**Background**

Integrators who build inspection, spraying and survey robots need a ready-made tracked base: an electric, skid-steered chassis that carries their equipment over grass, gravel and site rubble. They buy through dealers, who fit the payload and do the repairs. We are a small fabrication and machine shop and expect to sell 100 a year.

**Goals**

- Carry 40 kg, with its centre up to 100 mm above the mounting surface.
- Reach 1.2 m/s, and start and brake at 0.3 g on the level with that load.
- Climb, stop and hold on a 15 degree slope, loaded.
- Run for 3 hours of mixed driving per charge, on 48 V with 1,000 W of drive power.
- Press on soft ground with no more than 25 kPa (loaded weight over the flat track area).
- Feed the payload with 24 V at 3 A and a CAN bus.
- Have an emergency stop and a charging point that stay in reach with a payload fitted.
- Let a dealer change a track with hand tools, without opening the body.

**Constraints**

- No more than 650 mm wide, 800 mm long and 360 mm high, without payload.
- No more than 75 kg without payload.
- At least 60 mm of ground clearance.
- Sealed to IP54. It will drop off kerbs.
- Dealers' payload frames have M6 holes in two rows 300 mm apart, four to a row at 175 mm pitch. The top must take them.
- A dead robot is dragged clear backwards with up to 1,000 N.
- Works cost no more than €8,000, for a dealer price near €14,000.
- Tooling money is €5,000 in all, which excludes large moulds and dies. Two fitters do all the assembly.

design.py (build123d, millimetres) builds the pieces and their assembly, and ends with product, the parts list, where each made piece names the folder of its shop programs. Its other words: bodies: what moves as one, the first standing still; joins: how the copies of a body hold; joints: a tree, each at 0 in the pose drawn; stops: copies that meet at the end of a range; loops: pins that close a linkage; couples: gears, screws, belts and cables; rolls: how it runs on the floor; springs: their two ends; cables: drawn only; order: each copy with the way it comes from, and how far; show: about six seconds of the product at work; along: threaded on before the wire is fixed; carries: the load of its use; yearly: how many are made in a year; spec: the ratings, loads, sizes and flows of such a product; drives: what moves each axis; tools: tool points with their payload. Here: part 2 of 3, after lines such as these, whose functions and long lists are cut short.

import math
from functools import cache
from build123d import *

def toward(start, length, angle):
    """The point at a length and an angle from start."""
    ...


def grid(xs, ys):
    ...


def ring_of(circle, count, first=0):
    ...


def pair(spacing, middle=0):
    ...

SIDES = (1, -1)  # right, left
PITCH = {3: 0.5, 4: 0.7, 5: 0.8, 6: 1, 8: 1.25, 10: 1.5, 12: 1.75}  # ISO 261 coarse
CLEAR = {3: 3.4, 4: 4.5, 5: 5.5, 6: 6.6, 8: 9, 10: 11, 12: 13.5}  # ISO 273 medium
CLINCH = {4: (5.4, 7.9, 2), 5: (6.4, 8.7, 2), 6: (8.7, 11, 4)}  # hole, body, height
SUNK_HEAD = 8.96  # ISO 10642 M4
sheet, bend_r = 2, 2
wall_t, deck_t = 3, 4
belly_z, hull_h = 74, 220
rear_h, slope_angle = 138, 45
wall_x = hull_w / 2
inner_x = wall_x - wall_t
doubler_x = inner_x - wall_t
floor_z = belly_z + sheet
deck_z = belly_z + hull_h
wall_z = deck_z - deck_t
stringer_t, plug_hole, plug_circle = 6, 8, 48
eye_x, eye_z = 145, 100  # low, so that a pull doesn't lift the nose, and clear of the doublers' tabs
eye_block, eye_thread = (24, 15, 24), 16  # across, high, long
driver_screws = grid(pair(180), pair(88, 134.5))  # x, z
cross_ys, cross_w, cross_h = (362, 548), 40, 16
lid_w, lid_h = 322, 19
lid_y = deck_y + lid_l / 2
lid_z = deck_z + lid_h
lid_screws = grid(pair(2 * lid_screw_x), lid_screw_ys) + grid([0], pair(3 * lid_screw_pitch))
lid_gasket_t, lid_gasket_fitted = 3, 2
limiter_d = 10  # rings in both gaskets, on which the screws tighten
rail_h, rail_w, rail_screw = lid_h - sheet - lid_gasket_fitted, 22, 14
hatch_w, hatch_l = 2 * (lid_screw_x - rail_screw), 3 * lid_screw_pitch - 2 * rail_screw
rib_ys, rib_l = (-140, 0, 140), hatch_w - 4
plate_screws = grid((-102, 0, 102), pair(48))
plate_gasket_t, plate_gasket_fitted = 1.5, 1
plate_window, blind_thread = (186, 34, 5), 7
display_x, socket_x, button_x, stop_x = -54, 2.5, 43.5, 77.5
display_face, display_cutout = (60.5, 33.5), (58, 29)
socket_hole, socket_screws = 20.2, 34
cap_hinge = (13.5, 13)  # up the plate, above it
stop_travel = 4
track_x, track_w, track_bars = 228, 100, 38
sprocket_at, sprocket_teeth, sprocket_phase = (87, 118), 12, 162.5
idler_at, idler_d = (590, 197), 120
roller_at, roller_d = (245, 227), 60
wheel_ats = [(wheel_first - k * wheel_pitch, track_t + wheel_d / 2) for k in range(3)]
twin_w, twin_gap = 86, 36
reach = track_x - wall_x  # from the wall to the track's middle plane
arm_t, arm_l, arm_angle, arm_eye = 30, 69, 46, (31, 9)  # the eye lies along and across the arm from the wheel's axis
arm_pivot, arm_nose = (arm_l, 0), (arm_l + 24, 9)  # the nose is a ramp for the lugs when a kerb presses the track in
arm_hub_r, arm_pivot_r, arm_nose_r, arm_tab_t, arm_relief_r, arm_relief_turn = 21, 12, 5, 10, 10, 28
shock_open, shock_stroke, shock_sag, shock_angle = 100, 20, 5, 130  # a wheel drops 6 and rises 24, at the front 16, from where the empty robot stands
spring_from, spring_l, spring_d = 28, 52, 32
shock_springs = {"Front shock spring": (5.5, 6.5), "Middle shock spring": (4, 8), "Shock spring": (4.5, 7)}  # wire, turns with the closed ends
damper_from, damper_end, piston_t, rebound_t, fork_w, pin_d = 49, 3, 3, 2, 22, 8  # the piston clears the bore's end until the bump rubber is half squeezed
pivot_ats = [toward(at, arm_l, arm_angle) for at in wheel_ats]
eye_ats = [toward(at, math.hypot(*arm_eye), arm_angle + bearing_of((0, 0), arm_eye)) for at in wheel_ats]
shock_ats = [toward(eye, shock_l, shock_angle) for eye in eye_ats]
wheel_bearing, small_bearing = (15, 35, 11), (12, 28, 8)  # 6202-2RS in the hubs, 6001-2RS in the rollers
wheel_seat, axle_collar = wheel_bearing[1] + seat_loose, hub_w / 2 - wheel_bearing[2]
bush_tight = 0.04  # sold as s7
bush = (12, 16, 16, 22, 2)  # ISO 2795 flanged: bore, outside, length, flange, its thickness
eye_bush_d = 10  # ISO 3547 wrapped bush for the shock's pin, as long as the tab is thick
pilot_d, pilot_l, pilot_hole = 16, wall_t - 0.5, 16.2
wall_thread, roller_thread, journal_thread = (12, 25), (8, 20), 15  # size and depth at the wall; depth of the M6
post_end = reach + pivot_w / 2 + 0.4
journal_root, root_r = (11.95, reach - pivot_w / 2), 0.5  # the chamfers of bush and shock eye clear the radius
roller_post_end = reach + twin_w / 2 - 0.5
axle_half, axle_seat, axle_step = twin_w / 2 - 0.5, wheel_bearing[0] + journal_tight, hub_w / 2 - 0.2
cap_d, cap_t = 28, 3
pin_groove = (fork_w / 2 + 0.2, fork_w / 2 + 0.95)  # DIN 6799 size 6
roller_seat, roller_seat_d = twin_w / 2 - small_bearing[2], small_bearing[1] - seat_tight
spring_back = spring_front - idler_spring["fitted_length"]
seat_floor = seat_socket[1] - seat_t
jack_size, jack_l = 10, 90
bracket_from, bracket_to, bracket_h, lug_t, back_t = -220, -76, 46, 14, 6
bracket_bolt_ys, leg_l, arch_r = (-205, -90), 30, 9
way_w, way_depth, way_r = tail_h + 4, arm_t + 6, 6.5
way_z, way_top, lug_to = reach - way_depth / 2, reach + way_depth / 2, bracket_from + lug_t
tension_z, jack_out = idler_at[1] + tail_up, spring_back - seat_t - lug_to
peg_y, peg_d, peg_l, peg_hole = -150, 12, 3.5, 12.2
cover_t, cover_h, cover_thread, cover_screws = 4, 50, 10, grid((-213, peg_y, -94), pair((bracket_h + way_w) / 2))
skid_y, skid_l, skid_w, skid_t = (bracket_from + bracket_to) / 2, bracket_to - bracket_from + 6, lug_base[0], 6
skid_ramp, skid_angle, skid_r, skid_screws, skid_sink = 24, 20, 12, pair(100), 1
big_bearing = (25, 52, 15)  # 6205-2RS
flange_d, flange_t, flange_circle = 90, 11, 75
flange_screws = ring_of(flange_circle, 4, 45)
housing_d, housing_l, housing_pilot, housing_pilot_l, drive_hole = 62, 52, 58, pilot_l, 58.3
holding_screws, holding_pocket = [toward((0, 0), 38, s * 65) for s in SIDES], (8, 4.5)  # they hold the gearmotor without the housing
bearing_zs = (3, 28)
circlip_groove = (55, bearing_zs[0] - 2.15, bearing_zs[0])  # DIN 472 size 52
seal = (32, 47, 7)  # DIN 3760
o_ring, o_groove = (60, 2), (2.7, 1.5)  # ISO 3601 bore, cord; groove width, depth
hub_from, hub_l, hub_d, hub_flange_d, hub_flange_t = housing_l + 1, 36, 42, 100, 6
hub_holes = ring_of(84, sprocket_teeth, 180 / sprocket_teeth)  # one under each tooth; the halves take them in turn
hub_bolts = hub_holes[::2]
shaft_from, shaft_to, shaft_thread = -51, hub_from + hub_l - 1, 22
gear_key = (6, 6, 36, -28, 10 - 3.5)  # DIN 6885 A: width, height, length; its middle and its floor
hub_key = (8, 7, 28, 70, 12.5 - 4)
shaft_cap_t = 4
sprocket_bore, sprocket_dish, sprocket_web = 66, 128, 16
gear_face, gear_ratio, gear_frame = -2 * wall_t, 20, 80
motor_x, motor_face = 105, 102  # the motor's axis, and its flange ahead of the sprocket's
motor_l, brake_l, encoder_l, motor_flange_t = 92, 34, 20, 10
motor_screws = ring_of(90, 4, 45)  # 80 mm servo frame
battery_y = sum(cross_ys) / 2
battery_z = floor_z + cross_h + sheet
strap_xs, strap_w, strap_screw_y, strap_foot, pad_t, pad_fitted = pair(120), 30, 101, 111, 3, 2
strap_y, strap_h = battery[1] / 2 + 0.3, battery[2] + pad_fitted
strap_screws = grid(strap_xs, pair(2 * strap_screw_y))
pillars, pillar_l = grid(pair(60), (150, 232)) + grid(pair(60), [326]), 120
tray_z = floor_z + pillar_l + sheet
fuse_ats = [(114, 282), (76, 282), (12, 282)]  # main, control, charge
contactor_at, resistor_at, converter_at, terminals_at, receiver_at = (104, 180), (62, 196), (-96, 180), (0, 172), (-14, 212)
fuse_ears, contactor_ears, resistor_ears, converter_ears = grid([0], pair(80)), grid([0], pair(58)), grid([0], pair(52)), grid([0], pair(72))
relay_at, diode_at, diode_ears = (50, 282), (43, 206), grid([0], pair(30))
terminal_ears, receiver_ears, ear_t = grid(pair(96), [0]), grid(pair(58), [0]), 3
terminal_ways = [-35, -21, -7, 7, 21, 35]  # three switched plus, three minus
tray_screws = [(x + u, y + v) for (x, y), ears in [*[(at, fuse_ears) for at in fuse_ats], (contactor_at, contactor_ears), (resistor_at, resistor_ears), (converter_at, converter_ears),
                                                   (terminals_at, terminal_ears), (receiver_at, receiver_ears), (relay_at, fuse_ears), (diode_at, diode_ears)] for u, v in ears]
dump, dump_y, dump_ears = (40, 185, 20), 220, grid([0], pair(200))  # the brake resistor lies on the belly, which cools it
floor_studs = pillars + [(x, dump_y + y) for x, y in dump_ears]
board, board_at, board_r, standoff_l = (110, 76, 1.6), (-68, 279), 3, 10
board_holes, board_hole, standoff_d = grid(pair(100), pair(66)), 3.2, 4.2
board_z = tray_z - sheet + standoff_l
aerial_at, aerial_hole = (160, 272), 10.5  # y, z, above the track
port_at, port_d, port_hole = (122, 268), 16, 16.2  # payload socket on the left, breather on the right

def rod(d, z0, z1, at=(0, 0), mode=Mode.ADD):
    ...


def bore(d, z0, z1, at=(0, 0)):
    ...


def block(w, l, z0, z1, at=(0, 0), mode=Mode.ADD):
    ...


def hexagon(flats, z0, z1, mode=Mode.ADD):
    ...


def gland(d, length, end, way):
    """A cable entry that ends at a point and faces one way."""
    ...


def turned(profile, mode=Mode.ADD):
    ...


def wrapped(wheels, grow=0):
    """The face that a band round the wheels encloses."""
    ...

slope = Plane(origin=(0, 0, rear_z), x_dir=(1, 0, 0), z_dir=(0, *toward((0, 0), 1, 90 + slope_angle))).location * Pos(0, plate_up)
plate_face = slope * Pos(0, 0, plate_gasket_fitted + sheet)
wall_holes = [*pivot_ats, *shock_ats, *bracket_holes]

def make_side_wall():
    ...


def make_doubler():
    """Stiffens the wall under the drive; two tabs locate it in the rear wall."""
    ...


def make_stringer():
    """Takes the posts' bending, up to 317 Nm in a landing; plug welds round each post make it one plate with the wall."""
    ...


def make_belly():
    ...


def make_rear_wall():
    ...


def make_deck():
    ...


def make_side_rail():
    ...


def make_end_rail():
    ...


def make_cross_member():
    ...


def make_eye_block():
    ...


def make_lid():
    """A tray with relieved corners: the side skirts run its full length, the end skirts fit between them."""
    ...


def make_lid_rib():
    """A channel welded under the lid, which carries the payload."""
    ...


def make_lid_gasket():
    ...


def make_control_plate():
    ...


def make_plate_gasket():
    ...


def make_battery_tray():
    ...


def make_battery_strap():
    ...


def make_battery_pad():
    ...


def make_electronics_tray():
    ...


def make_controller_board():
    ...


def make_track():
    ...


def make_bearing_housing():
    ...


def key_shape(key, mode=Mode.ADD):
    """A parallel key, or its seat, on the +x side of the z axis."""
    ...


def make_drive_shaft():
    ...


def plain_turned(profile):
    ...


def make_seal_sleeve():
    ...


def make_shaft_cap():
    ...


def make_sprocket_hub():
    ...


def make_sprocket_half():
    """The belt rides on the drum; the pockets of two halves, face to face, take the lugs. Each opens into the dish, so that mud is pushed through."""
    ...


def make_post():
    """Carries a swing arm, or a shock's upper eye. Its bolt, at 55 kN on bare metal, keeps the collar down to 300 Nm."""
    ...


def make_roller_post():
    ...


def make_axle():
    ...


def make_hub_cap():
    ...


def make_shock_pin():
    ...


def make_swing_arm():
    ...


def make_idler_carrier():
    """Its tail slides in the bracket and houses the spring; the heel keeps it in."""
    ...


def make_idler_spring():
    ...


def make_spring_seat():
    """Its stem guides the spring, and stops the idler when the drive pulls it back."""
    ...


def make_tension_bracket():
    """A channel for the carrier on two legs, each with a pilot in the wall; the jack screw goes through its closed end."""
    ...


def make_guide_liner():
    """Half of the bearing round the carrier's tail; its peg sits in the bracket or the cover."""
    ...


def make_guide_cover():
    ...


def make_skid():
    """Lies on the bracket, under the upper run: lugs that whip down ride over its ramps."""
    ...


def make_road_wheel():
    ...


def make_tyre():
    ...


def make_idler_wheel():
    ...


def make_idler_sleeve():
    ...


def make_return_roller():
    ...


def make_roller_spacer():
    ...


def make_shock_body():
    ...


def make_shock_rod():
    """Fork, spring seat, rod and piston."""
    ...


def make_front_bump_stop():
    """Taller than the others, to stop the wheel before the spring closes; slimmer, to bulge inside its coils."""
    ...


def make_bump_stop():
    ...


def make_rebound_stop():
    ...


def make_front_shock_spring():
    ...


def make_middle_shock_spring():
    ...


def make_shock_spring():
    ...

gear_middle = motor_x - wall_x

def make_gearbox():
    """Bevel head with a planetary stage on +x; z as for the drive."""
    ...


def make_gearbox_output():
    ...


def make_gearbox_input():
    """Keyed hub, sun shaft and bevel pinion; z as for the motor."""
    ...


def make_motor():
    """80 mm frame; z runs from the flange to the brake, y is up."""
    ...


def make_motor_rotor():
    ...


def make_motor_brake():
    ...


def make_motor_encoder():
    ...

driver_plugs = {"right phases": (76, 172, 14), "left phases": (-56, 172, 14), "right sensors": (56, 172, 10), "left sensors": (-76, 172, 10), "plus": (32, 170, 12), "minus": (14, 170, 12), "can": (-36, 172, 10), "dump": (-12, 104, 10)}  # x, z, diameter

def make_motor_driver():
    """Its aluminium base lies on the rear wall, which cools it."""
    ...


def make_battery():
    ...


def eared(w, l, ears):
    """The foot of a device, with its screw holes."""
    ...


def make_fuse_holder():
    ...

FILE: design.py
def make_contactor():
    with BuildPart() as p:
        eared(42, 68, contactor_ears)
        rod(42, ear_t, 48)
        for s in SIDES:
            block(16, 26, 48, 58, (s * 10, 0))
        gland(8, 6, (-10, 23, 30), (0, 1, 0))
    return p.part


def make_precharge_resistor():
    with BuildPart() as p:
        eared(16, 62, resistor_ears)
        block(16, 36, ear_t, 16)
        for s in SIDES:
            rod(5, 16, 20, (0, s * 14))
    return p.part


def make_charge_diode():
    with BuildPart() as p:
        eared(16, 40, diode_ears)
        block(16, 20, ear_t, 16)
        for s in SIDES:
            rod(5, 16, 20, (0, s * 5))
    return p.part


def make_safety_relay():
    with BuildPart() as p:
        eared(22.5, 90, fuse_ears)
        block(22.5, 68, ear_t, 54)
        for s in SIDES:
            block(18, 10, 54, 58, (0, s * 20))
    return p.part


def make_brake_resistor():
    with BuildPart() as p:
        block(dump[0], dump[1] + 30, 0, 2)
        block(*dump[:2], 2, dump[2])
        gland(8, 4, (driver_plugs["dump"][0], -dump[1] / 2 - 4, dump[2] / 2 + 2), (0, -1, 0))
        for at in dump_ears:
            bore(CLEAR[5], 0, 2, at)
    return p.part


def make_converter():
    with BuildPart() as p:
        eared(60, 82, converter_ears)
        block(60, 60, ear_t, 32)
        for k in range(-3, 4):
            block(4, 44, 24, 32, (8 * k, -8), Mode.SUBTRACT)
        for y in (10, 18):
            gland(6, 3, (33, y, 14), (1, 0, 0))
        rod(8, 32, 35, (0, 22))
    return p.part


def make_terminal_block():
    with BuildPart() as p:
        eared(106, 24, terminal_ears)
        block(86, 24, ear_t, 20)
        for x in terminal_ways:
            block(11, 18, 15, 20, (x, 0), Mode.SUBTRACT)
            rod(7, 15, 18, (x, 0))
    return p.part


def make_receiver():
    with BuildPart() as p:
        eared(68, 26, receiver_ears)
        block(46, 26, ear_t, 16)
        for x in (-14, 4, 16):
            rod(6, 16, 20, (x, 0))
    return p.part


def make_aerial():
    return plain_turned([(0, -12), (10, -12), (10, 0), (30, 0), (30, 8, 3), (0, 8)])


def make_payload_socket():
    """With its sealing cap on."""
    return plain_turned([(0, -18), (12, -18), (12, -12), (port_d, -12, 0.5), (port_d, 0), (21, 0), (21, 2, 0.5), (16, 2), (16, 5, 0.5), (0, 5)])


def make_breather():
    return plain_turned([(0, 2), (9, 2), (9, -10), (port_d, -10, 0.5), (port_d, 0), (21, 0), (21, 5, 1.5), (0, 5)])


def make_display():
    """Clips into the plate by a barb at each end."""
    w, h = display_cutout[0] - 0.2, display_cutout[1] - 0.2
    with BuildPart() as p:
        with BuildSketch():
            RectangleRounded(*display_face, 1)
        extrude(amount=1.2)
        block(w, h, -14, 0)
        for s in SIDES:
            block(1.5, 14, -12, 0, (s * (w / 2 - 1.95), 0), Mode.SUBTRACT)
            for v in SIDES:
                block(2.7, 1, -12, 0, (s * (w / 2 - 1.35), v * 6.5), Mode.SUBTRACT)
            with BuildSketch(Plane.XZ):
                Polygon((s * w / 2, -sheet), (s * (w / 2 + 0.6), -sheet), (s * w / 2, -sheet - 4), align=None)
            extrude(amount=6, both=True)
        block(16, 7, -19, -14)
    return p.part


def make_charging_socket():
    with BuildPart() as p:
        with BuildSketch():
            for s in SIDES:
                add(wrapped([((0, 0), 25), ((s * socket_screws / 2, 0), 8.5)]))
        extrude(amount=2.5, dir=(0, 0, 1))
        turned([(0, -18), (20, -18, 1), (20, 0), (22, 0), (22, 9), (19, 9), (19, 13), (15, 13), (15, 4), (0, 4)])
        for at in ring_of(8, 3, 90):
            rod(2.5, 4, 11, at)
        block(6, 5.5, 0, cap_hinge[1], (0, cap_hinge[0] - 0.75))
        block(6, 3, 0, 8, (2, -11.5))
        with Locations(Plane.YZ):
            rod(4, -3, 3, cap_hinge)
            rod(2, -5.25, 5.25, cap_hinge)
        for x in pair(socket_screws):
            bore(CLEAR[3], 0, 3, (x, 0))
    return p.part


def make_socket_cap():
    with BuildPart() as p:
        rod(22.5, 13, 16)
        block(10.5, 25, 15.5, 17.5, (0, -1))
        block(10.5, 2, 12, 17.5, (0, -12.5))
        block(6.2, 6, 12, 15.5, (0, cap_hinge[0] - 1), Mode.SUBTRACT)
        for x in pair(8.35):
            block(2.15, 4.5, 11, 17.5, (x, cap_hinge[0] - 0.25))
        with Locations(Plane.YZ):
            bore(2.1, -6, 6, cap_hinge)
    return p.part


def make_power_button():
    return plain_turned([(0, -28), (17, -28), (17, -18), (22, -18), (22, 0), (24, 0), (24, 2, 1), (17, 2), (17, 1.6), (16, 1.6), (16, 2.2), (0, 2.2)])


def make_stop_switch():
    return plain_turned([(0, -16), (22, -16), (22, 0), (29, 0), (29, 10), (27.6, 10), (27.6, 3), (0, 3)])


def make_stop_head():
    with BuildPart() as p:
        with BuildSketch(Plane.XZ):
            with BuildLine():
                Polyline((0, 32), (0, 3 + stop_travel), (13.75, 3 + stop_travel), (13.75, 10 + stop_travel), (14.5, 10 + stop_travel), (14.5, 18), (12, 19), (12, 22), (20, 25), (20, 28))
                RadiusArc((20, 28), (0, 32), -52)
            make_face()
        revolve(axis=Axis.Z)
    return p.part


def make_stop_contacts():
    """Screws onto the switch from behind, and clamps it."""
    with BuildPart() as p:
        rod(28, -sheet - 8, -sheet)
        block(28, 28, -42, -sheet - 8)
        bore(22, -17, 0)
    return p.part


def make_eye_bolt():
    with BuildPart() as p:
        turned([(0, -15), (8, -15, 0.6), (8, 0), (20, 0), (20, 3), (12, 7), (0, 7)])
        with Locations(Plane.YZ * Pos(0, 18)):
            Torus(13.5, 3.5)
    return p.part


# ================================================================ standard parts
@cache
def make_cap_screw(d, length):
    head, key = {4: (7, 3), 5: (8.5, 4), 6: (10, 5), 8: (13, 6)}[d]
    with BuildPart() as p:
        turned([(0, -length), (d, -length, 0.5), (d, 0), (head, 0), (head, d, d / 12), (0, d)])
        hexagon(key, 0.45 * d, d, Mode.SUBTRACT)
    return p.part


@cache
def make_dome_screw(d, length):
    head, high = {3: (5.6, 2.4), 4: (8, 3.1), 6: (10.5, 3.3)}[d]
    with BuildPart() as p:
        turned([(0, -length), (d, -length, 0.4), (d, 0), (head, 0), (head, 0.3 * high), (0.85 * head, 0.7 * high), (0.55 * head, high), (0, high)])
        hexagon(0.6 * d, 0.4 * high, high, Mode.SUBTRACT)
    return p.part


def make_sunk_screw(length):
    with BuildPart() as p:
        turned([(0, -length), (4, -length, 0.4), (4, 2 - SUNK_HEAD / 2), (SUNK_HEAD, 0), (0, 0)])
        hexagon(2.5, -1.5, 0, Mode.SUBTRACT)
    return p.part


@cache
def make_hex_bolt(d, length):
    flats, high = {8: (13, 5.3), 10: (16, 6.4), 12: (18, 7.5)}[d]
    with BuildPart() as p:
        turned([(0, -length), (d, -length, 0.6), (d, 0), (0, 0)])
        hexagon(flats, 0, high)
    return p.part


@cache
def make_nut(d, flats, high, collar=0):
    with BuildPart() as p:
        hexagon(flats, 0, high)
        if collar:
            rod(0.92 * flats, high, high + collar)
        bore(d, 0, high + collar)
    return p.part


@cache
def make_ring(inside, outside, high):
    return plain_turned([(inside, 0), (outside, 0), (outside, high), (inside, high)])


@cache
def make_clinch_nut(d):
    shank, body, high = CLINCH[d]
    return plain_turned([(d, -0.9), (shank, -0.9), (shank, 0), (body, 0), (body, high), (d, high)])


def make_blind_nut():
    """Clinches like the open nuts; its closed end keeps water out."""
    shank, body, _ = CLINCH[6]
    return plain_turned([(6, -0.9), (shank, -0.9), (shank, 0), (body, 0), (body, 3), (7.8, 3), (7.8, 12, 0.5), (0, 12), (0, blind_thread), (6, blind_thread)])


def make_stud():
    return plain_turned([(0, 0), (5, 0), (5, 10, 0.6), (0, 10)])


def make_pillar():
    with BuildPart() as p:
        hexagon(10, 0, pillar_l)
        bore(5, 0, 12)
        bore(5, pillar_l - 12, pillar_l)
    return p.part


def make_bush():
    inside, outside, length, flange, flange_high = bush
    return plain_turned([(inside, flange_high - length), (outside + bush_tight, flange_high - length, 0.3), (outside + bush_tight, 0), (flange, 0), (flange, flange_high), (inside, flange_high, root_r)])


def make_eye_bush():
    outside, half = eye_bush_d + bush_tight, arm_tab_t / 2
    return plain_turned([(pin_d, -half, 0.2), (outside, -half, 0.3), (outside, half, 0.3), (pin_d, half, 0.2)])


def make_key(key):
    with BuildPart() as p:
        key_shape(key)
    return p.part


def make_circlip():
    with BuildPart() as p:
        add(make_ring(46, circlip_groove[0], 2))
        block(10, 8, 0, 2, (25, 0), Mode.SUBTRACT)
    return p.part


def make_e_clip():
    with BuildPart() as p:
        add(make_ring(6, 12, 0.7))
        block(6, 5.3, 0, 0.7, (3, 0), Mode.SUBTRACT)
    return p.part


def make_lip_seal():
    inside, outside, high = seal[0] - 0.6, seal[1] + 0.2, seal[2]  # lip and case as sold, before they are fitted
    return plain_turned([(inside, 2), (inside + 4, 2), (inside + 4, high - 2), (outside - 4, high - 2), (outside - 4, 0), (outside, 0), (outside, high), (inside + 2, high), (inside, 4)])


def make_o_ring():
    with BuildPart() as p:
        Torus(sum(o_ring) / 2, o_ring[1] / 2)
    return p.part


# ================================================================ places
def out(s, x, at, turn=0):
    """On side s, x from the middle: z points outward, x forward or turned up from there."""
    return Plane(origin=(s * x, *at), x_dir=(0, *toward((0, 0), 1, turn)), z_dir=(s, 0, 0)).location


def flat(x, at=(0, 0)):
    """A profile drawn in (y, z), at x."""
    return out(1, x, at)


def lift(z):
    return Pos(0, 0, z)


FLIP = Rot(180, 0, 0)
stations = [(s, k) for s in SIDES for k in range(len(wheel_ats))]
hubs = [flat(s * track_x, wheel_ats[k]) for s, k in stations] + [flat(s * track_x, idler_at) for s in SIDES]
arms = [out(1, s * track_x, wheel_ats[k], arm_angle) for s, k in stations]
hub_halves = [hub * turn for hub in hubs for turn in (Rot(), FLIP)]
road_halves, idler_halves = hub_halves[:2 * len(stations)], hub_halves[2 * len(stations):]
posts = [out(s, wall_x, ats[k]) for s, k in stations for ats in (pivot_ats, shock_ats)]
roller_posts = [out(s, wall_x, roller_at) for s in SIDES]
roller_halves = [at * lift(reach) * turn for at in roller_posts for turn in (FLIP, Rot())]
brackets = [out(s, wall_x, (idler_at[0], tension_z)) for s in SIDES]
inside_wall = lift(-wall_t - stringer_t) * FLIP
wall_bolts = [out(s, wall_x, at) * inside_wall for s in SIDES for at in wall_holes]
roller_bolts = [at * inside_wall for at in roller_posts]
skids = [flat(s * track_x, (idler_at[0] + skid_y, tension_z + bracket_h / 2)) for s in SIDES]
shock_way = (0, *toward((0, 0), 1, shock_angle))
shocks = [Plane(origin=(s * track_x, *eye_ats[k]), x_dir=(1, 0, 0), z_dir=shock_way).location for s, k in stations]
shock_pins = [out(s, track_x, eye_ats[k]) for s, k in stations]
drives = [out(s, wall_x, sprocket_at) for s in SIDES]
shafts = [out(s, wall_x, sprocket_at, sprocket_phase) for s in SIDES]
sprocket_halves = [at * lift(reach) * turn for at in shafts for turn in (Rot(), FLIP)]
sprocket_bolts = [at * Pos(*hole, sprocket_web) for at in sprocket_halves for hole in hub_bolts]
motors = [Plane(origin=(s * motor_x, sprocket_at[0] + motor_face, sprocket_at[1]), x_dir=(-1, 0, 0), z_dir=(0, 1, 0)).location for s in SIDES]
lid_place = Pos(0, lid_y, deck_z)
rear_face = Plane.XZ.location
tray = lift(tray_z)
board_place = Pos(*board_at, board_z)
socket_place = plate_face * Pos(socket_x, 0)
stop_place = plate_face * Pos(stop_x, 0)
button_place = plate_face * Pos(button_x, 0)
jacks = [Plane(origin=(s * track_x, idler_at[0], tension_z), z_dir=(0, 1, 0)).location for s in SIDES]
washer_t, wall_washer_t, roller_washer_t = 1.6, 2.5, 2  # M6; M12; the large M8


def each(places, piece):
    return [place * piece for place in places]


if __name__ == "__main__":
    assembly = Compound(children=[
        make_belly(),  # Belly-1
        make_rear_wall(),  # Rear wall-1
        *each([flat(inner_x), flat(-wall_x)], make_side_wall()),  # Side wall
        *each([flat(doubler_x), flat(-inner_x)], make_doubler()),  # Doubler
        *each([flat(inner_x - stringer_t), flat(-inner_x)], make_stringer()),  # Stringer
        Pos(0, lid_y, wall_z) * make_deck(),  # Deck-1
        *each([lid_place * Rot(0, 0, s * 90) * Pos(0, -hatch_w / 2) for s in SIDES], make_side_rail()),  # Side rail
        *each([lid_place * Rot(0, 0, turn) * Pos(0, -hatch_l / 2) for turn in (180, 0)], make_end_rail()),  # End rail
        *each([Pos(0, y, floor_z) * Rot(0, 0, turn) for y, turn in zip(cross_ys, (0, 180))], make_cross_member()),  # Cross member
        *each([Plane(origin=(s * eye_x, sheet, eye_z), x_dir=(s, 0, 0), z_dir=(0, 1, 0)).location for s in SIDES], make_eye_block()),  # Eye block
        *each([lid_place * Pos(*at, rail_h - sheet) * FLIP for at in lid_screws], make_clinch_nut(6)),  # Rail nut
        *each([slope * Pos(*at, -sheet) * FLIP for at in plate_screws], make_blind_nut()),  # Plate nut
        *each([Pos(x, battery_y + y, floor_z + cross_h - sheet) * FLIP for x, y in strap_screws], make_clinch_nut(5)),  # Strap nut
        *each([Pos(*at, belly_z) for at in floor_studs], make_stud()),  # Floor stud
        *each([rear_face * Pos(s * eye_x, eye_z) for s in SIDES], make_eye_bolt()),  # Eye bolt
        lid_place * make_lid(),  # Lid-1
        *each([lid_place * Pos(0, y, lid_h - sheet) * FLIP for y in rib_ys], make_lid_rib()),  # Lid rib
        lid_place * lift(rail_h) * make_lid_gasket(),  # Lid gasket-1
        *each([lid_place * Pos(*at, rail_h) for at in lid_screws], make_ring(6.4, limiter_d, lid_gasket_fitted)),  # Lid spacer
        *each([Pos(x, lid_y + y, lid_z) for x, y in lid_screws], make_ring(6.4, 12, washer_t)),  # Lid washer
        *each([Pos(x, lid_y + y, lid_z + washer_t) for x, y in lid_screws], make_cap_screw(6, 16)),  # Lid screw

        slope * make_plate_gasket(),  # Plate gasket-1
        *each([slope * Pos(*at) for at in plate_screws], make_ring(6.4, limiter_d, plate_gasket_fitted)),  # Plate spacer
        plate_face * lift(-sheet) * make_control_plate(),  # Control plate-1
        *each([plate_face * Pos(*at) for at in plate_screws], make_cap_screw(6, 10)),  # Plate screw
        plate_face * Pos(display_x, 0) * make_display(),  # Display-1
        socket_place * make_charging_socket(),  # Charging socket-1
        socket_place * make_socket_cap(),  # Socket cap-1
        *each([socket_place * Pos(x, 0, 2.5) for x in pair(socket_screws)], make_dome_screw(3, 10)),  # Socket screw
        *each([socket_place * Pos(x, 0, -sheet) * FLIP for x in pair(socket_screws)], make_nut(3, 5.5, 2.4, 1.6)),  # Socket nut
        button_place * make_power_button(),  # Power button-1
        button_place * lift(-sheet) * FLIP * make_nut(22, 25, 3),  # Button nut-1
        stop_place * make_stop_switch(),  # Stop switch-1
        stop_place * make_stop_head(),  # Stop head-1
        stop_place * make_stop_contacts(),  # Stop contacts-1

        *each([flat(s * track_x) for s in SIDES], make_track()),  # Track
        *each(drives, make_gearbox()),  # Gearbox
        *each(shafts, make_gearbox_output()),  # Gearbox output
        *each(motors, make_gearbox_input()),  # Gearbox input
        *each(motors, make_motor()),  # Motor
        *each(motors, make_motor_rotor()),  # Motor rotor
        *each(motors, make_motor_brake()),  # Motor brake
        *each(motors, make_motor_encoder()),  # Motor encoder
        *each([at * Pos(*hole, motor_flange_t) for at in motors for hole in motor_screws], make_cap_screw(6, 20)),  # Motor screw
        *each([at * Pos(*hole) for at in drives for hole in holding_screws], make_cap_screw(4, 16)),  # Holding screw
        *each(drives, make_bearing_housing()),  # Bearing housing
        *each([at * lift(o_groove[1] / 2) for at in drives], make_o_ring()),  # Flange O ring
        *each([at * Pos(*hole, flange_t) for at in drives for hole in flange_screws], make_cap_screw(6, 30)),  # Flange screw
        *each([at * lift(z) for at in drives for z in bearing_zs], make_ring(34.2, *big_bearing[1:])),  # Drive bearing outer
        *each([at * lift(z) for at in drives for z in bearing_zs], make_ring(big_bearing[0], 33.6, big_bearing[2])),  # Drive bearing inner
        *each([at * lift(bearing_zs[0] - 2) for at in drives], make_circlip()),  # Circlip
        *each([at * lift(housing_l - seal[2]) for at in drives], make_lip_seal()),  # Lip seal
        *each(shafts, make_drive_shaft()),  # Drive shaft
        *each(shafts, make_key(gear_key)),  # Gearbox key
        *each(shafts, make_key(hub_key)),  # Hub key
        *each(shafts, make_seal_sleeve()),  # Seal sleeve
        *each(shafts, make_sprocket_hub()),  # Sprocket hub
        *each(sprocket_halves, make_sprocket_half()),  # Sprocket half
        *each(sprocket_bolts, make_ring(6.4, 12, washer_t)),  # Sprocket washer
        *each([at * lift(washer_t) for at in sprocket_bolts], make_cap_screw(6, 20)),  # Sprocket bolt
        *each([at * lift(hub_from + hub_l) for at in shafts], make_shaft_cap()),  # Shaft cap
        *each([at * lift(hub_from + hub_l + shaft_cap_t) for at in shafts], make_cap_screw(8, 20)),  # Shaft screw

        *each(posts, make_post()),  # Post
        *each(roller_posts, make_roller_post()),  # Roller post
        *each(wall_bolts, make_ring(13, 24, wall_washer_t)),  # Wall washer
        *each([at * lift(wall_washer_t) for at in wall_bolts], make_hex_bolt(12, 30)),  # Wall bolt
        *each(roller_bolts, make_ring(8.4, 24, roller_washer_t)),  # Roller washer
        *each([at * lift(roller_washer_t) for at in roller_bolts], make_hex_bolt(8, 25)),  # Roller bolt
        *each([at * lift(post_end) for at in posts], make_ring(6.4, 18, washer_t)),  # Post washer
        *each([at * lift(post_end + washer_t) for at in posts], make_cap_screw(6, 12)),  # Post screw
        *each(arms, make_swing_arm()),  # Swing arm
        *each([arm * Pos(*arm_pivot) * turn * lift(arm_t / 2) for arm in arms for turn in (Rot(), FLIP)], make_bush()),  # Pivot bush
        *each([arm * Pos(*arm_eye) for arm in arms], make_eye_bush()),  # Eye bush
        *each(shocks, make_shock_body()),  # Shock body
        *each(shocks, make_shock_rod()),  # Shock rod
        *each(shocks[0::3], make_front_bump_stop()),  # Front bump stop
        *each([at for k, at in enumerate(shocks) if k % 3], make_bump_stop()),  # Bump stop
        *each(shocks, make_rebound_stop()),  # Rebound stop
        *each([at * lift(spring_from) for at in shocks[0::3]], make_front_shock_spring()),  # Front shock spring
        *each([at * lift(spring_from) for at in shocks[1::3]], make_middle_shock_spring()),  # Middle shock spring
        *each([at * lift(spring_from) for at in shocks[2::3]], make_shock_spring()),  # Shock spring
        *each(shock_pins, make_shock_pin()),  # Shock pin
        *each([at * lift(pin_groove[0]) for at in shock_pins], make_e_clip()),  # Pin clip
        *each(hubs, make_axle()),  # Axle
        *each([at * lift(axle_collar) for at in hub_halves], make_ring(22, *wheel_bearing[1:])),  # Wheel bearing outer
        *each([at * lift(axle_collar) for at in hub_halves], make_ring(wheel_bearing[0], 21.4, wheel_bearing[2])),  # Wheel bearing inner
        *each([at * lift(roller_seat) for at in roller_halves], make_ring(17.7, *small_bearing[1:])),  # Roller bearing outer
        *each([at * lift(roller_seat) for at in roller_halves], make_ring(small_bearing[0], 17.1, small_bearing[2])),  # Roller bearing inner
        *each(road_halves, make_road_wheel()),  # Road wheel
        *each(road_halves, make_tyre()),  # Tyre
        *each(idler_halves, make_idler_wheel()),  # Idler wheel
        *each(idler_halves, make_idler_sleeve()),  # Idler sleeve
        *each([at * lift(twin_w / 2) for at in hub_halves + roller_halves[1::2]], make_hub_cap()),  # Hub cap
        *each([at * lift(twin_w / 2 + cap_t) for at in hub_halves + roller_halves[1::2]], make_dome_screw(6, 16)),  # Hub screw
        *each([at * lift(reach) for at in roller_posts], make_return_roller()),  # Return roller
        *each([at * lift(reach) for at in roller_posts], make_roller_spacer()),  # Roller spacer
        *each(brackets, make_tension_bracket()),  # Tension bracket
        *each(hubs[len(stations):], make_idler_carrier()),  # Idler carrier
        *each([at * Pos(peg_y, 0, reach) * turn * lift(-way_depth / 2) for at in brackets for turn in (Rot(), FLIP)], make_guide_liner()),  # Guide liner
        *each([at * lift(way_top) for at in brackets], make_guide_cover()),  # Guide cover
        *each([at * Pos(*hole, way_top + cover_t) for at in brackets for hole in cover_screws], make_cap_screw(4, 12)),  # Cover screw
        *each(skids, make_skid()),  # Skid
        *each([at * Pos(x, skid_t - skid_sink) * Rot(-90, 0, 0) for at in skids for x in skid_screws], make_sunk_screw(12)),  # Skid screw
        *each([at * lift(spring_back) for at in jacks], make_idler_spring()),  # Idler spring
        *each([at * lift(spring_back) for at in jacks], make_spring_seat()),  # Spring seat
        *each([at * lift(spring_back + seat_floor - jack_l) * FLIP for at in jacks], make_hex_bolt(jack_size, jack_l)),  # Jack screw
        *each([at * lift(bracket_from) * FLIP for at in jacks], make_nut(jack_size, 16, 8.4)),  # Jack nut

        Pos(0, battery_y, battery_z - sheet) * make_battery_tray(),  # Battery tray-1
        Pos(0, battery_y, battery_z) * make_battery(),  # Battery-1
        *each([Pos(x, battery_y, battery_z) for x in strap_xs], make_battery_strap()),  # Battery strap
        *each([Pos(x, battery_y, battery_z + strap_h - pad_t) for x in strap_xs], make_battery_pad()),  # Battery pad
        *each([Pos(x, battery_y + y, battery_z + sheet) for x, y in strap_screws], make_cap_screw(5, 12)),  # Strap screw
        make_motor_driver(),  # Motor driver-1
        *each([rear_face * Pos(*at) for at in driver_screws], make_dome_screw(4, 10)),  # Driver screw
        Pos(0, dump_y, floor_z) * make_brake_resistor(),  # Brake resistor-1
        *each([Pos(x, dump_y + y, floor_z + 2) for x, y in dump_ears], make_nut(5, 8, 4.7)),  # Resistor nut
        *each([Pos(*at, floor_z) for at in pillars], make_pillar()),  # Pillar
        tray * make_electronics_tray(),  # Electronics tray-1
        *each([tray * Pos(*at) for at in pillars], make_cap_screw(5, 10)),  # Tray screw
        *each([tray * Pos(*at, -sheet) * FLIP for at in tray_screws], make_clinch_nut(4)),  # Tray nut
        *each([tray * Pos(*at, ear_t) for at in tray_screws], make_cap_screw(4, 10)),  # Device screw
        tray * Pos(*fuse_ats[0]) * make_fuse_holder(),  # Main fuse-1
        tray * Pos(*fuse_ats[1]) * make_fuse_holder(),  # Control fuse-1
        tray * Pos(*fuse_ats[2]) * make_fuse_holder(),  # Charge fuse-1
        tray * Pos(*contactor_at) * make_contactor(),  # Contactor-1
        tray * Pos(*resistor_at) * make_precharge_resistor(),  # Precharge resistor-1
        tray * Pos(*relay_at) * make_safety_relay(),  # Safety relay-1
        tray * Pos(*diode_at) * make_charge_diode(),  # Charge diode-1
        tray * Pos(*converter_at) * make_converter(),  # Converter-1
        tray * Pos(*terminals_at) * make_terminal_block(),  # Terminal block-1
        tray * Pos(*receiver_at) * make_receiver(),  # Receiver-1
        *each([board_place * Pos(*at, -standoff_l) for at in board_holes], make_ring(3, standoff_d, standoff_l)),  # Board standoff
        board_place * make_controller_board(),  # Controller board-1
        *each([board_place * Pos(*at, board[2]) for at in board_holes], make_dome_screw(3, 6)),  # Board screw
        *each([out(s, wall_x, aerial_at) for s in SIDES], make_aerial()),  # Aerial
        *each([out(s, inner_x, aerial_at) * FLIP for s in SIDES], make_nut(10, 14, 3)),  # Aerial nut
        out(1, wall_x, port_at) * make_breather(),  # Breather-1
        out(-1, wall_x, port_at) * make_payload_socket(),  # Payload socket-1
        *each([out(s, inner_x, port_at) * FLIP for s in SIDES], make_nut(port_d, 19, 3)),  # Port nut
    ])


# ================================================================ product
def one(name, k=0):
    return f"{name}-{k + 1}"


def some(name, count, unit=0, skip=0):
    """The copies of a piece that belong to one unit, count to each."""
    return [one(name, skip + unit * count + k) for k in range(count)]


def put(copies, way=None, travel=30, **more):
    return {"put": [copies] if isinstance(copies, str) else copies, **({"from": list(way), "travel": travel} if way else {}), **more}


def made(name, material, finish):
    return {name: {"folder": name.lower().replace(" ", "_"), "material": material, "finish": finish}}


def thread(male, d, a, b, pitch=None):
    return {"male": male, "d": d, "pitch": pitch or PITCH[d], "from": list(a), "to": list(b)}


def bought(what, material, finish, grams, *threads):
    return {"bought": what, "material": material, "finish": finish, "grams": grams, **({"threads": list(threads)} if threads else {})}


def standard(what, finish="stainless steel"):
    return {"bought": what, "finish": finish}


S235, S355, DC01, C45 = "mild steel S235", "structural steel S355", "steel DC01", "steel C45"
BAR, SHEET, STAINLESS, ACETAL = "aluminium 6061-T6", "aluminium 5052-H32", "stainless steel 303", "acetal (POM)"
POWDER, ANODISED, NYLON, ZINC, BLACK = "#363636 paint", "#202022 anodised aluminium", "#1c1c1c plastic", "zinc steel", "black plastic"
BLACK_ZINC = "#262628 zinc steel"
MOTOR = "brushless motor 48 V 500 W 3000 rpm, 80 mm frame, with Hall sensors, 1024-line encoder and 24 V 2 Nm spring-applied brake"
GEARBOX = "right-angle bevel-planetary gearbox 20:1, 80 mm frame, 20 mm hollow output, 80 Nm"

# Springs: front 108 N/mm, 57.5 free; middle 19 N/mm, 58 free; rear 39 N/mm, 60 free.
SHOCK = "coil-over shock absorber 100 x 20 with rubber bump and rebound stops, sprung to order"
STOP = "emergency stop button 22 mm, 40 mm head, latching, two NC contacts 24 V 6 A, IP65"
SOCKET = "charging socket 20 mm, 3 poles 20 A, with sprung cap, IP65"
BUTTON = "latching push button 22 mm, 48 V 5 A, IP65, with nut"
AERIAL = "puck aerial 2.4 GHz with M10 stud and nut"

pieces = {
    **made("Belly", S235, POWDER), **made("Rear wall", S235, POWDER), **made("Side wall", S355, POWDER), **made("Doubler", S355, POWDER), **made("Stringer", S355, POWDER),
    **made("Deck", S355, POWDER), **made("Side rail", DC01, POWDER), **made("End rail", DC01, POWDER), **made("Cross member", DC01, POWDER),
    **made("Eye block", S235, POWDER), **made("Lid", S355, POWDER), **made("Lid rib", DC01, POWDER), **made("Lid gasket", "foam", "black rubber"),
    **made("Control plate", SHEET, "#0f3a62 anodised aluminium"), **made("Plate gasket", "foam", "black rubber"),
    **made("Bearing housing", BAR, ANODISED), **made("Drive shaft", C45, "blackened steel"), **made("Seal sleeve", STAINLESS, "stainless steel"),
    **made("Sprocket hub", C45, ZINC), **made("Sprocket half", "PA6", NYLON), **made("Shaft cap", STAINLESS, "stainless steel"),
    **made("Post", "alloy steel 42CrMo4", BLACK_ZINC), **made("Roller post", C45, BLACK_ZINC), **made("Swing arm", BAR, ANODISED),
    **made("Shock pin", "stainless steel 420", "stainless steel"), **made("Axle", STAINLESS, "stainless steel"), **made("Road wheel", BAR, ANODISED),
    **made("Tyre", "TPU", "black rubber"), **made("Idler wheel", "PA6", NYLON), **made("Idler sleeve", STAINLESS, "stainless steel"),
    **made("Hub cap", STAINLESS, "stainless steel"), **made("Return roller", BAR, ANODISED), **made("Roller spacer", STAINLESS, "stainless steel"),
    **made("Tension bracket", BAR, ANODISED), **made("Idler carrier", BAR, ANODISED),
    **made("Battery tray", SHEET, "aluminium"), **made("Battery strap", SHEET, "aluminium"), **made("Battery pad", "foam", "black rubber"),
    **made("Electronics tray", SHEET, "aluminium"), **made("Controller board", "FR4", "green plastic"),
    **made("Guide liner", ACETAL, NYLON), **made("Guide cover", SHEET, ANODISED), **made("Skid", ACETAL, NYLON),
    **made("Idler spring", "spring steel", ZINC), **made("Spring seat", STAINLESS, "stainless steel"),
    "Track": bought("rubber track belt 100 x 40 x 38, aramid cord, centre drive lugs", "rubber", "#262626 rubber", 2200),
    "Gearbox": bought(GEARBOX, "aluminium", "aluminium", 2100, *[thread(False, 6, (*at, gear_face), (*at, gear_face - 16)) for at in flange_screws],
                      *[thread(False, 4, (*at, gear_face), (*at, gear_face - 12)) for at in holding_screws],
                      *[thread(False, 6, (motor_face, u, gear_middle + v), (motor_face - 14, u, gear_middle + v)) for u, v in motor_screws]),
    "Gearbox output": bought(GEARBOX, "steel", "steel", 550),
    "Gearbox input": bought(GEARBOX, "steel", "steel", 400),
    "Motor": bought(MOTOR, "aluminium", "black paint", 1350),
    "Motor rotor": bought(MOTOR, "steel", "steel", 700),
    "Motor brake": bought(MOTOR, "steel", "dark grey paint", 500),
    "Motor encoder": bought(MOTOR, "PA6", BLACK, 80),
    "Shock body": bought(SHOCK, "aluminium", "#14598c paint", 55),
    "Shock rod": bought(SHOCK, "steel", "#14598c paint", 50),
    "Front bump stop": bought(SHOCK, "rubber", "black rubber", 2),
    "Bump stop": bought(SHOCK, "rubber", "black rubber", 2),
    "Rebound stop": bought(SHOCK, "rubber", "black rubber", 0.2),
    **{name: bought(SHOCK, "spring steel", "chrome", grams) for name, grams in zip(shock_springs, (90, 65, 70))},
    "Battery": bought("lithium-ion battery pack 48 V 20 Ah, 40 A and 80 A peak, with protection board and thermistor", "ABS", "#23508c plastic", 6200),
    "Motor driver": bought("dual brushless motor driver 48 V 2 x 30 A peak, with brake chopper, 24 V logic supply, CAN, Hall, encoder, enable and quick-stop inputs", "aluminium", "aluminium", 850,
                           *[thread(False, 4, (x, sheet, z), (x, sheet + 10, z)) for x, z in driver_screws]),
    "Main fuse": bought("fuse holder with MIDI fuse 58 V 40 A", "PA6", BLACK, 45),
    "Control fuse": bought("fuse holder with fuse 58 V 5 A", "PA6", BLACK, 40),
    "Charge fuse": bought("fuse holder with fuse 58 V 15 A", "PA6", BLACK, 40),
    "Contactor": bought("DC contactor 48 V 100 A with mirror contact, coil 24 V 5 W", "PA6", BLACK, 190),
    "Precharge resistor": bought("aluminium-clad resistor 100 ohm 25 W", "aluminium", "brass", 20),
    "Brake resistor": bought("aluminium-clad brake resistor 10 ohm 150 W, with thermal switch", "aluminium", "aluminium", 280),
    "Safety relay": bought("safety relay 24 V, two channels, with feedback loop, an instant and a 0.5 s off-delayed contact 3 A", "PA6", "yellow plastic", 150),
    "Charge diode": bought("blocking diode module 100 V 30 A, insulated base", "PA6", BLACK, 25),
    "Converter": bought("DC-DC converter 48 V to 24 V 120 W", "aluminium", "aluminium", 220),
    "Terminal block": bought("terminal block 6 ways 60 A, bridged in threes", "PA6", "green plastic", 90),
    "Receiver": bought("radio receiver 2.4 GHz 5 V, SBUS, with failsafe", "ABS", BLACK, 18),
    "Aerial": bought(AERIAL, "ABS", BLACK, 15, thread(True, 10, (0, 0, 0), (0, 0, -12), 1)),
    "Aerial nut": bought(AERIAL, "brass", "brass", 3, thread(False, 10, (0, 0, 0), (0, 0, 3), 1)),
    "Payload socket": bought("panel socket M12, 5 poles 4 A, with sealing cap, thread M16 x 1.5, IP67", "brass", "nickel", 22, thread(True, port_d, (0, 0, 0), (0, 0, -12), 1.5)),
    "Breather": bought("membrane breather and pressure relief plug M16 x 1.5, IP67", "PA6", BLACK, 4, thread(True, port_d, (0, 0, 0), (0, 0, -10), 1.5)),
    "Port nut": bought("gland lock nut M16 x 1.5", "brass", "nickel", 3, thread(False, port_d, (0, 0, 0), (0, 0, 3), 1.5)),
    "Display": bought("battery display 48 V, clip-in, 58 x 29 cut-out", "ABS", "white plastic", 22),
    "Charging socket": bought(SOCKET, "zinc", "chrome", 40),
    "Socket cap": bought(SOCKET, "zinc", "chrome", 10),
    "Power button": bought(BUTTON, "stainless steel", "stainless steel", 32, thread(True, 22, (0, 0, 0), (0, 0, -18), 1)),
    "Button nut": bought(BUTTON, "brass", "chrome", 4, thread(False, 22, (0, 0, 0), (0, 0, 3), 1)),
    "Stop switch": bought(STOP, "zinc", "aluminium", 30, thread(True, 22, (0, 0, 0), (0, 0, -16), 1.5)),
    "Stop head": bought(STOP, "PC", "#f00808 plastic", 15),
    "Stop contacts": bought(STOP, "PA6", BLACK, 28, thread(False, 22, (0, 0, -sheet), (0, 0, -17), 1.5)),
    "Eye bolt": bought("eye bolt M8 x 15, JIS B 1168", "stainless steel", "stainless steel", 42, thread(True, 8, (0, 0, 0), (0, 0, -15))),
    "Pillar": bought("hexagon spacer M5 x 120, tapped at both ends", "aluminium", "aluminium", 27, thread(False, 5, (0, 0, 0), (0, 0, 12)), thread(False, 5, (0, 0, pillar_l), (0, 0, pillar_l - 12))),
    "Pivot bush": bought("flanged sintered bronze bush 12 x 16 x 16, ISO 2795", "sintered bronze", "bronze", 12),
    "Eye bush": bought("wrapped bronze bush with PTFE lining 8 x 10 x 10, ISO 3547", "phosphor bronze", "bronze", 2),
    "Gearbox key": bought("parallel key DIN 6885 A 6 x 6 x 36", "steel", "steel", 10),
    "Hub key": bought("parallel key DIN 6885 A 8 x 7 x 28", "steel", "steel", 12),
    "Circlip": {**bought("internal circlip DIN 472 52 x 2", "spring steel", "blackened steel", 8), "flexible": True},
    "Lip seal": bought("radial shaft seal DIN 3760 32 x 47 x 7 NBR", "rubber NBR", "black rubber", 12),
    "Plate nut": bought("blind self-clinching nut M6 x 12", "stainless steel", "stainless steel", 4, thread(False, 6, (0, 0, -0.9), (0, 0, blind_thread))),
    "Lid spacer": bought("spacer ring 6.4 x 10 x 2", "stainless steel", "stainless steel", 0.7),
    "Plate spacer": bought("spacer ring 6.4 x 10 x 1", "stainless steel", "stainless steel", 0.4),
    "Roller washer": bought("large washer ISO 7093 M8", "steel", ZINC, 6),
    "Post washer": bought("large washer ISO 7093 M6", "stainless steel", "stainless steel", 3),
    "Flange O ring": standard("ORING 60x2", "black rubber"),
    "Drive bearing outer": standard("BEARING 6205", "steel"), "Drive bearing inner": standard("BEARING 6205", "steel"),
    "Wheel bearing outer": standard("BEARING 6202", "steel"), "Wheel bearing inner": standard("BEARING 6202", "steel"),
    "Roller bearing outer": standard("BEARING 6001", "steel"), "Roller bearing inner": standard("BEARING 6001", "steel"),
    "Rail nut": standard("CLINCH M6"), "Strap nut": standard("CLINCH M5"), "Tray nut": standard("CLINCH M4"),
    "Floor stud": standard("STUD M5x10"), "Board standoff": standard("STANDOFF M3x10"), "Pin clip": standard("DIN6799 6"),
    "Lid washer": standard("ISO7089 M6", "#14598c paint"), "Sprocket washer": standard("ISO7089 M6"), "Wall washer": standard("ISO7089 M12", ZINC),
    "Lid screw": standard("ISO4762 M6x16"), "Plate screw": standard("ISO4762 M6x10"), "Motor screw": standard("ISO4762 M6x20"),
    "Flange screw": standard("ISO4762 M6x30"), "Sprocket bolt": standard("ISO4762 M6x20"), "Shaft screw": standard("ISO4762 M8x20"),
    "Post screw": standard("ISO4762 M6x12"), "Cover screw": standard("ISO4762 M4x12"), "Strap screw": standard("ISO4762 M5x12"),
    "Tray screw": standard("ISO4762 M5x10"), "Device screw": standard("ISO4762 M4x10"), "Hub screw": standard("ISO7380 M6x16"),
    "Socket screw": standard("ISO7045 M3x10"), "Driver screw": standard("ISO7045 M4x10"), "Board screw": standard("ISO7045 M3x6"),
    "Wall bolt": standard("ISO4017 M12x30 10.9", ZINC), "Roller bolt": standard("ISO4017 M8x25", ZINC), "Jack screw": standard("ISO4017 M10x90"),
    "Holding screw": standard("ISO4762 M4x16"), "Skid screw": standard("ISO10642 M4x12"),
    "Jack nut": standard("ISO4032 M10"), "Socket nut": standard("ISO10511 M3"), "Resistor nut": standard("ISO4032 M5"),
}
for name, threads in {
    "Eye block": [thread(False, 8, (0, 0, 0), (0, 0, eye_thread))],
    "Drive shaft": [thread(False, 8, (0, 0, shaft_to), (0, 0, shaft_to - shaft_thread))],
    **{name: [thread(False, size, (0, 0, -pilot_l), (0, 0, depth - pilot_l)), thread(False, 6, (0, 0, end), (0, 0, end - journal_thread))]
       for name, (size, depth), end in (("Post", wall_thread, post_end), ("Roller post", roller_thread, roller_post_end))},
    "Sprocket hub": [thread(False, 6, *[(*at, z) for z in pair(hub_flange_t, reach)]) for at in hub_holes],
    "Axle": [thread(False, 6, (0, 0, s * axle_half), (0, 0, s * (axle_half - journal_thread))) for s in SIDES],
    "Tension bracket": [*[thread(False, wall_thread[0], (y, 0, -pilot_l), (y, 0, wall_thread[1] - pilot_l)) for y in bracket_bolt_ys],
                        *[thread(False, 4, (*at, way_top), (*at, way_top - cover_thread)) for at in cover_screws],
                        *[thread(False, 4, (skid_y + y, s * bracket_h / 2, reach), (skid_y + y, s * way_w / 2, reach)) for y in skid_screws for s in SIDES],
                        thread(False, jack_size, (bracket_from, 0, reach), (lug_to, 0, reach))],
}.items():
    pieces[name]["threads"] = threads

UP, DOWN, AHEAD, BACK, RIGHT, LEFT = (0, 0, 1), (0, 0, -1), (0, 1, 0), (0, -1, 0), (1, 0, 0), (-1, 0, 0)
OFF_SLOPE, UNDER_SLOPE = [(0, *toward((0, 0), s, 90 + slope_angle)) for s in SIDES]
SIDE_NAMES, PLACES = ("right", "left"), ("front", "middle", "rear")
bodies = {"hull": ["Belly-1"], "stop head": ["Stop head-1"], "socket cap": ["Socket cap-1"]}
joints, joins, couples, loops, stops, springs, drive_list = [], [], [], [], [], [], []


def hinge(name, on, at, axis=RIGHT, **more):
    joints.append({"name": name, "type": "hinge", "on": on, "moves": name, "at": list(at), "axis": list(axis), **more})


def hub_copies(h):
    return [one("Axle", h), *some("Wheel bearing inner", 2, h), *some("Hub cap", 2, h), *some("Hub screw", 2, h)]


def bearing(k, kind="Wheel"):
    return [one(f"{kind} bearing outer", k), one(f"{kind} bearing inner", k)]


def hub_steps(h):
    """A live axle with a bearing pressed on each end; the outer rings slide into the hub."""
    return [{"group": f"axle {h + 1}", "steps": [put(one("Axle", h)), put(bearing(2 * h + 1), LEFT, 40)]}, put(f"@axle {h + 1}", LEFT, 80), put(bearing(2 * h), RIGHT, 40)]


def wheel_steps(h, k, disc):
    """The right or the left wheel of a hub."""
    way = (RIGHT, LEFT)[k]
    return [put("@" + disc.lower(), way, 50), put(one("Hub cap", 2 * h + k), way), put(one("Hub screw", 2 * h + k), way)]


def press_rings(kind, ring, seat, ks):
    joins.extend([one(f"{kind} bearing {ring}", k), seat, "press"] for k in ks)


# The hull is MIG welded in a jig, with its clinch parts in place, and then powder coated. The rails' corners are filled and dressed flush for the gasket.
# The seats of posts, brackets and their washers are masked, so that their bolts clamp bare metal.
walls = some("Side wall", 2)
joins += [[a, b, "weld"] for a, b in [("Belly-1", "Rear wall-1"), ("Belly-1", "Deck-1"), ("Rear wall-1", "Deck-1"), *grid(walls, ["Belly-1", "Rear wall-1", "Deck-1"]), *zip(walls, some("Doubler", 2)),
                                      *zip(walls, some("Stringer", 2)), *zip(some("Doubler", 2), some("Eye block", 2)), *grid(some("Doubler", 2), ["Rear wall-1"]), *grid(some("Side rail", 2), some("End rail", 2)),
                                      *grid(some("Cross member", 2), ["Belly-1", *walls]), *grid(some("Eye block", 2), ["Rear wall-1"]), *grid(some("Side rail", 2) + some("End rail", 2), ["Deck-1"])]]
rail_nuts = {"Side rail-1": some("Rail nut", 4), "Side rail-2": some("Rail nut", 4, 1), "End rail-1": ["Rail nut-9"], "End rail-2": ["Rail nut-10"]}
cross_nuts = {"Cross member-1": ["Strap nut-2", "Strap nut-4"], "Cross member-2": ["Strap nut-1", "Strap nut-3"]}
clinched = {**rail_nuts, **cross_nuts, "Rear wall-1": some("Plate nut", 6), "Belly-1": some("Floor stud", len(floor_studs)), "Electronics tray-1": some("Tray nut", len(tray_screws)) + some("Board standoff", 4)}
joins += [[nut, holder, "press"] for holder, nuts in clinched.items() for nut in nuts]
ribs = some("Lid rib", len(rib_ys))
joins += [[rib, "Lid-1", "weld"] for rib in ribs]
joins += [["Display-1", "Control plate-1", "snap"]]
joins += [["Lid gasket-1", "Side rail-1", "glue"], ["Plate gasket-1", "Control plate-1", "glue"], *[[one("Battery pad", k), one("Battery strap", k), "glue"] for k in range(2)]]


def with_nuts(holder, way=DOWN):
    return {"group": holder.lower(), "steps": [put(holder), put(clinched[holder], way, 12)]}


order = [put("Belly-1"), put(clinched["Belly-1"], DOWN, 15)]
order += [step for name in cross_nuts for step in (with_nuts(name), put("@" + name.lower(), UP))]
order += [with_nuts("Rear wall-1", UNDER_SLOPE), put("@rear wall-1", BACK), put(some("Eye block", 2), AHEAD)]
for j, s in enumerate(SIDES):
    order += [{"group": f"{SIDE_NAMES[j]} wall", "steps": [put(walls[j]), put([one("Doubler", j), one("Stringer", j)], (-s, 0, 0))]}, put(f"@{SIDE_NAMES[j]} wall", (s, 0, 0))]
order += [put("Deck-1", UP), *[step for name in rail_nuts for step in (with_nuts(name), put("@" + name.lower(), UP))]]

for j, s in enumerate(SIDES):
    outward, inward, x = (s, 0, 0), (-s, 0, 0), s * track_x
    order += [put([*some("Post", 6, j), one("Roller post", j), one("Tension bracket", j)], outward), put([*some("Wall washer", len(wall_holes), j), one("Roller washer", j)], inward),
              put([*some("Wall bolt", len(wall_holes), j), one("Roller bolt", j)], inward, 120),
              put([one("Aerial", j), ("Breather-1", "Payload socket-1")[j]], outward), put([one("Aerial nut", j), one("Port nut", j)], inward, 120)]
order += [put("Motor driver-1", path=[[0, 130, 0], [0, 0, 240]]), put(some("Driver screw", 4), BACK)]
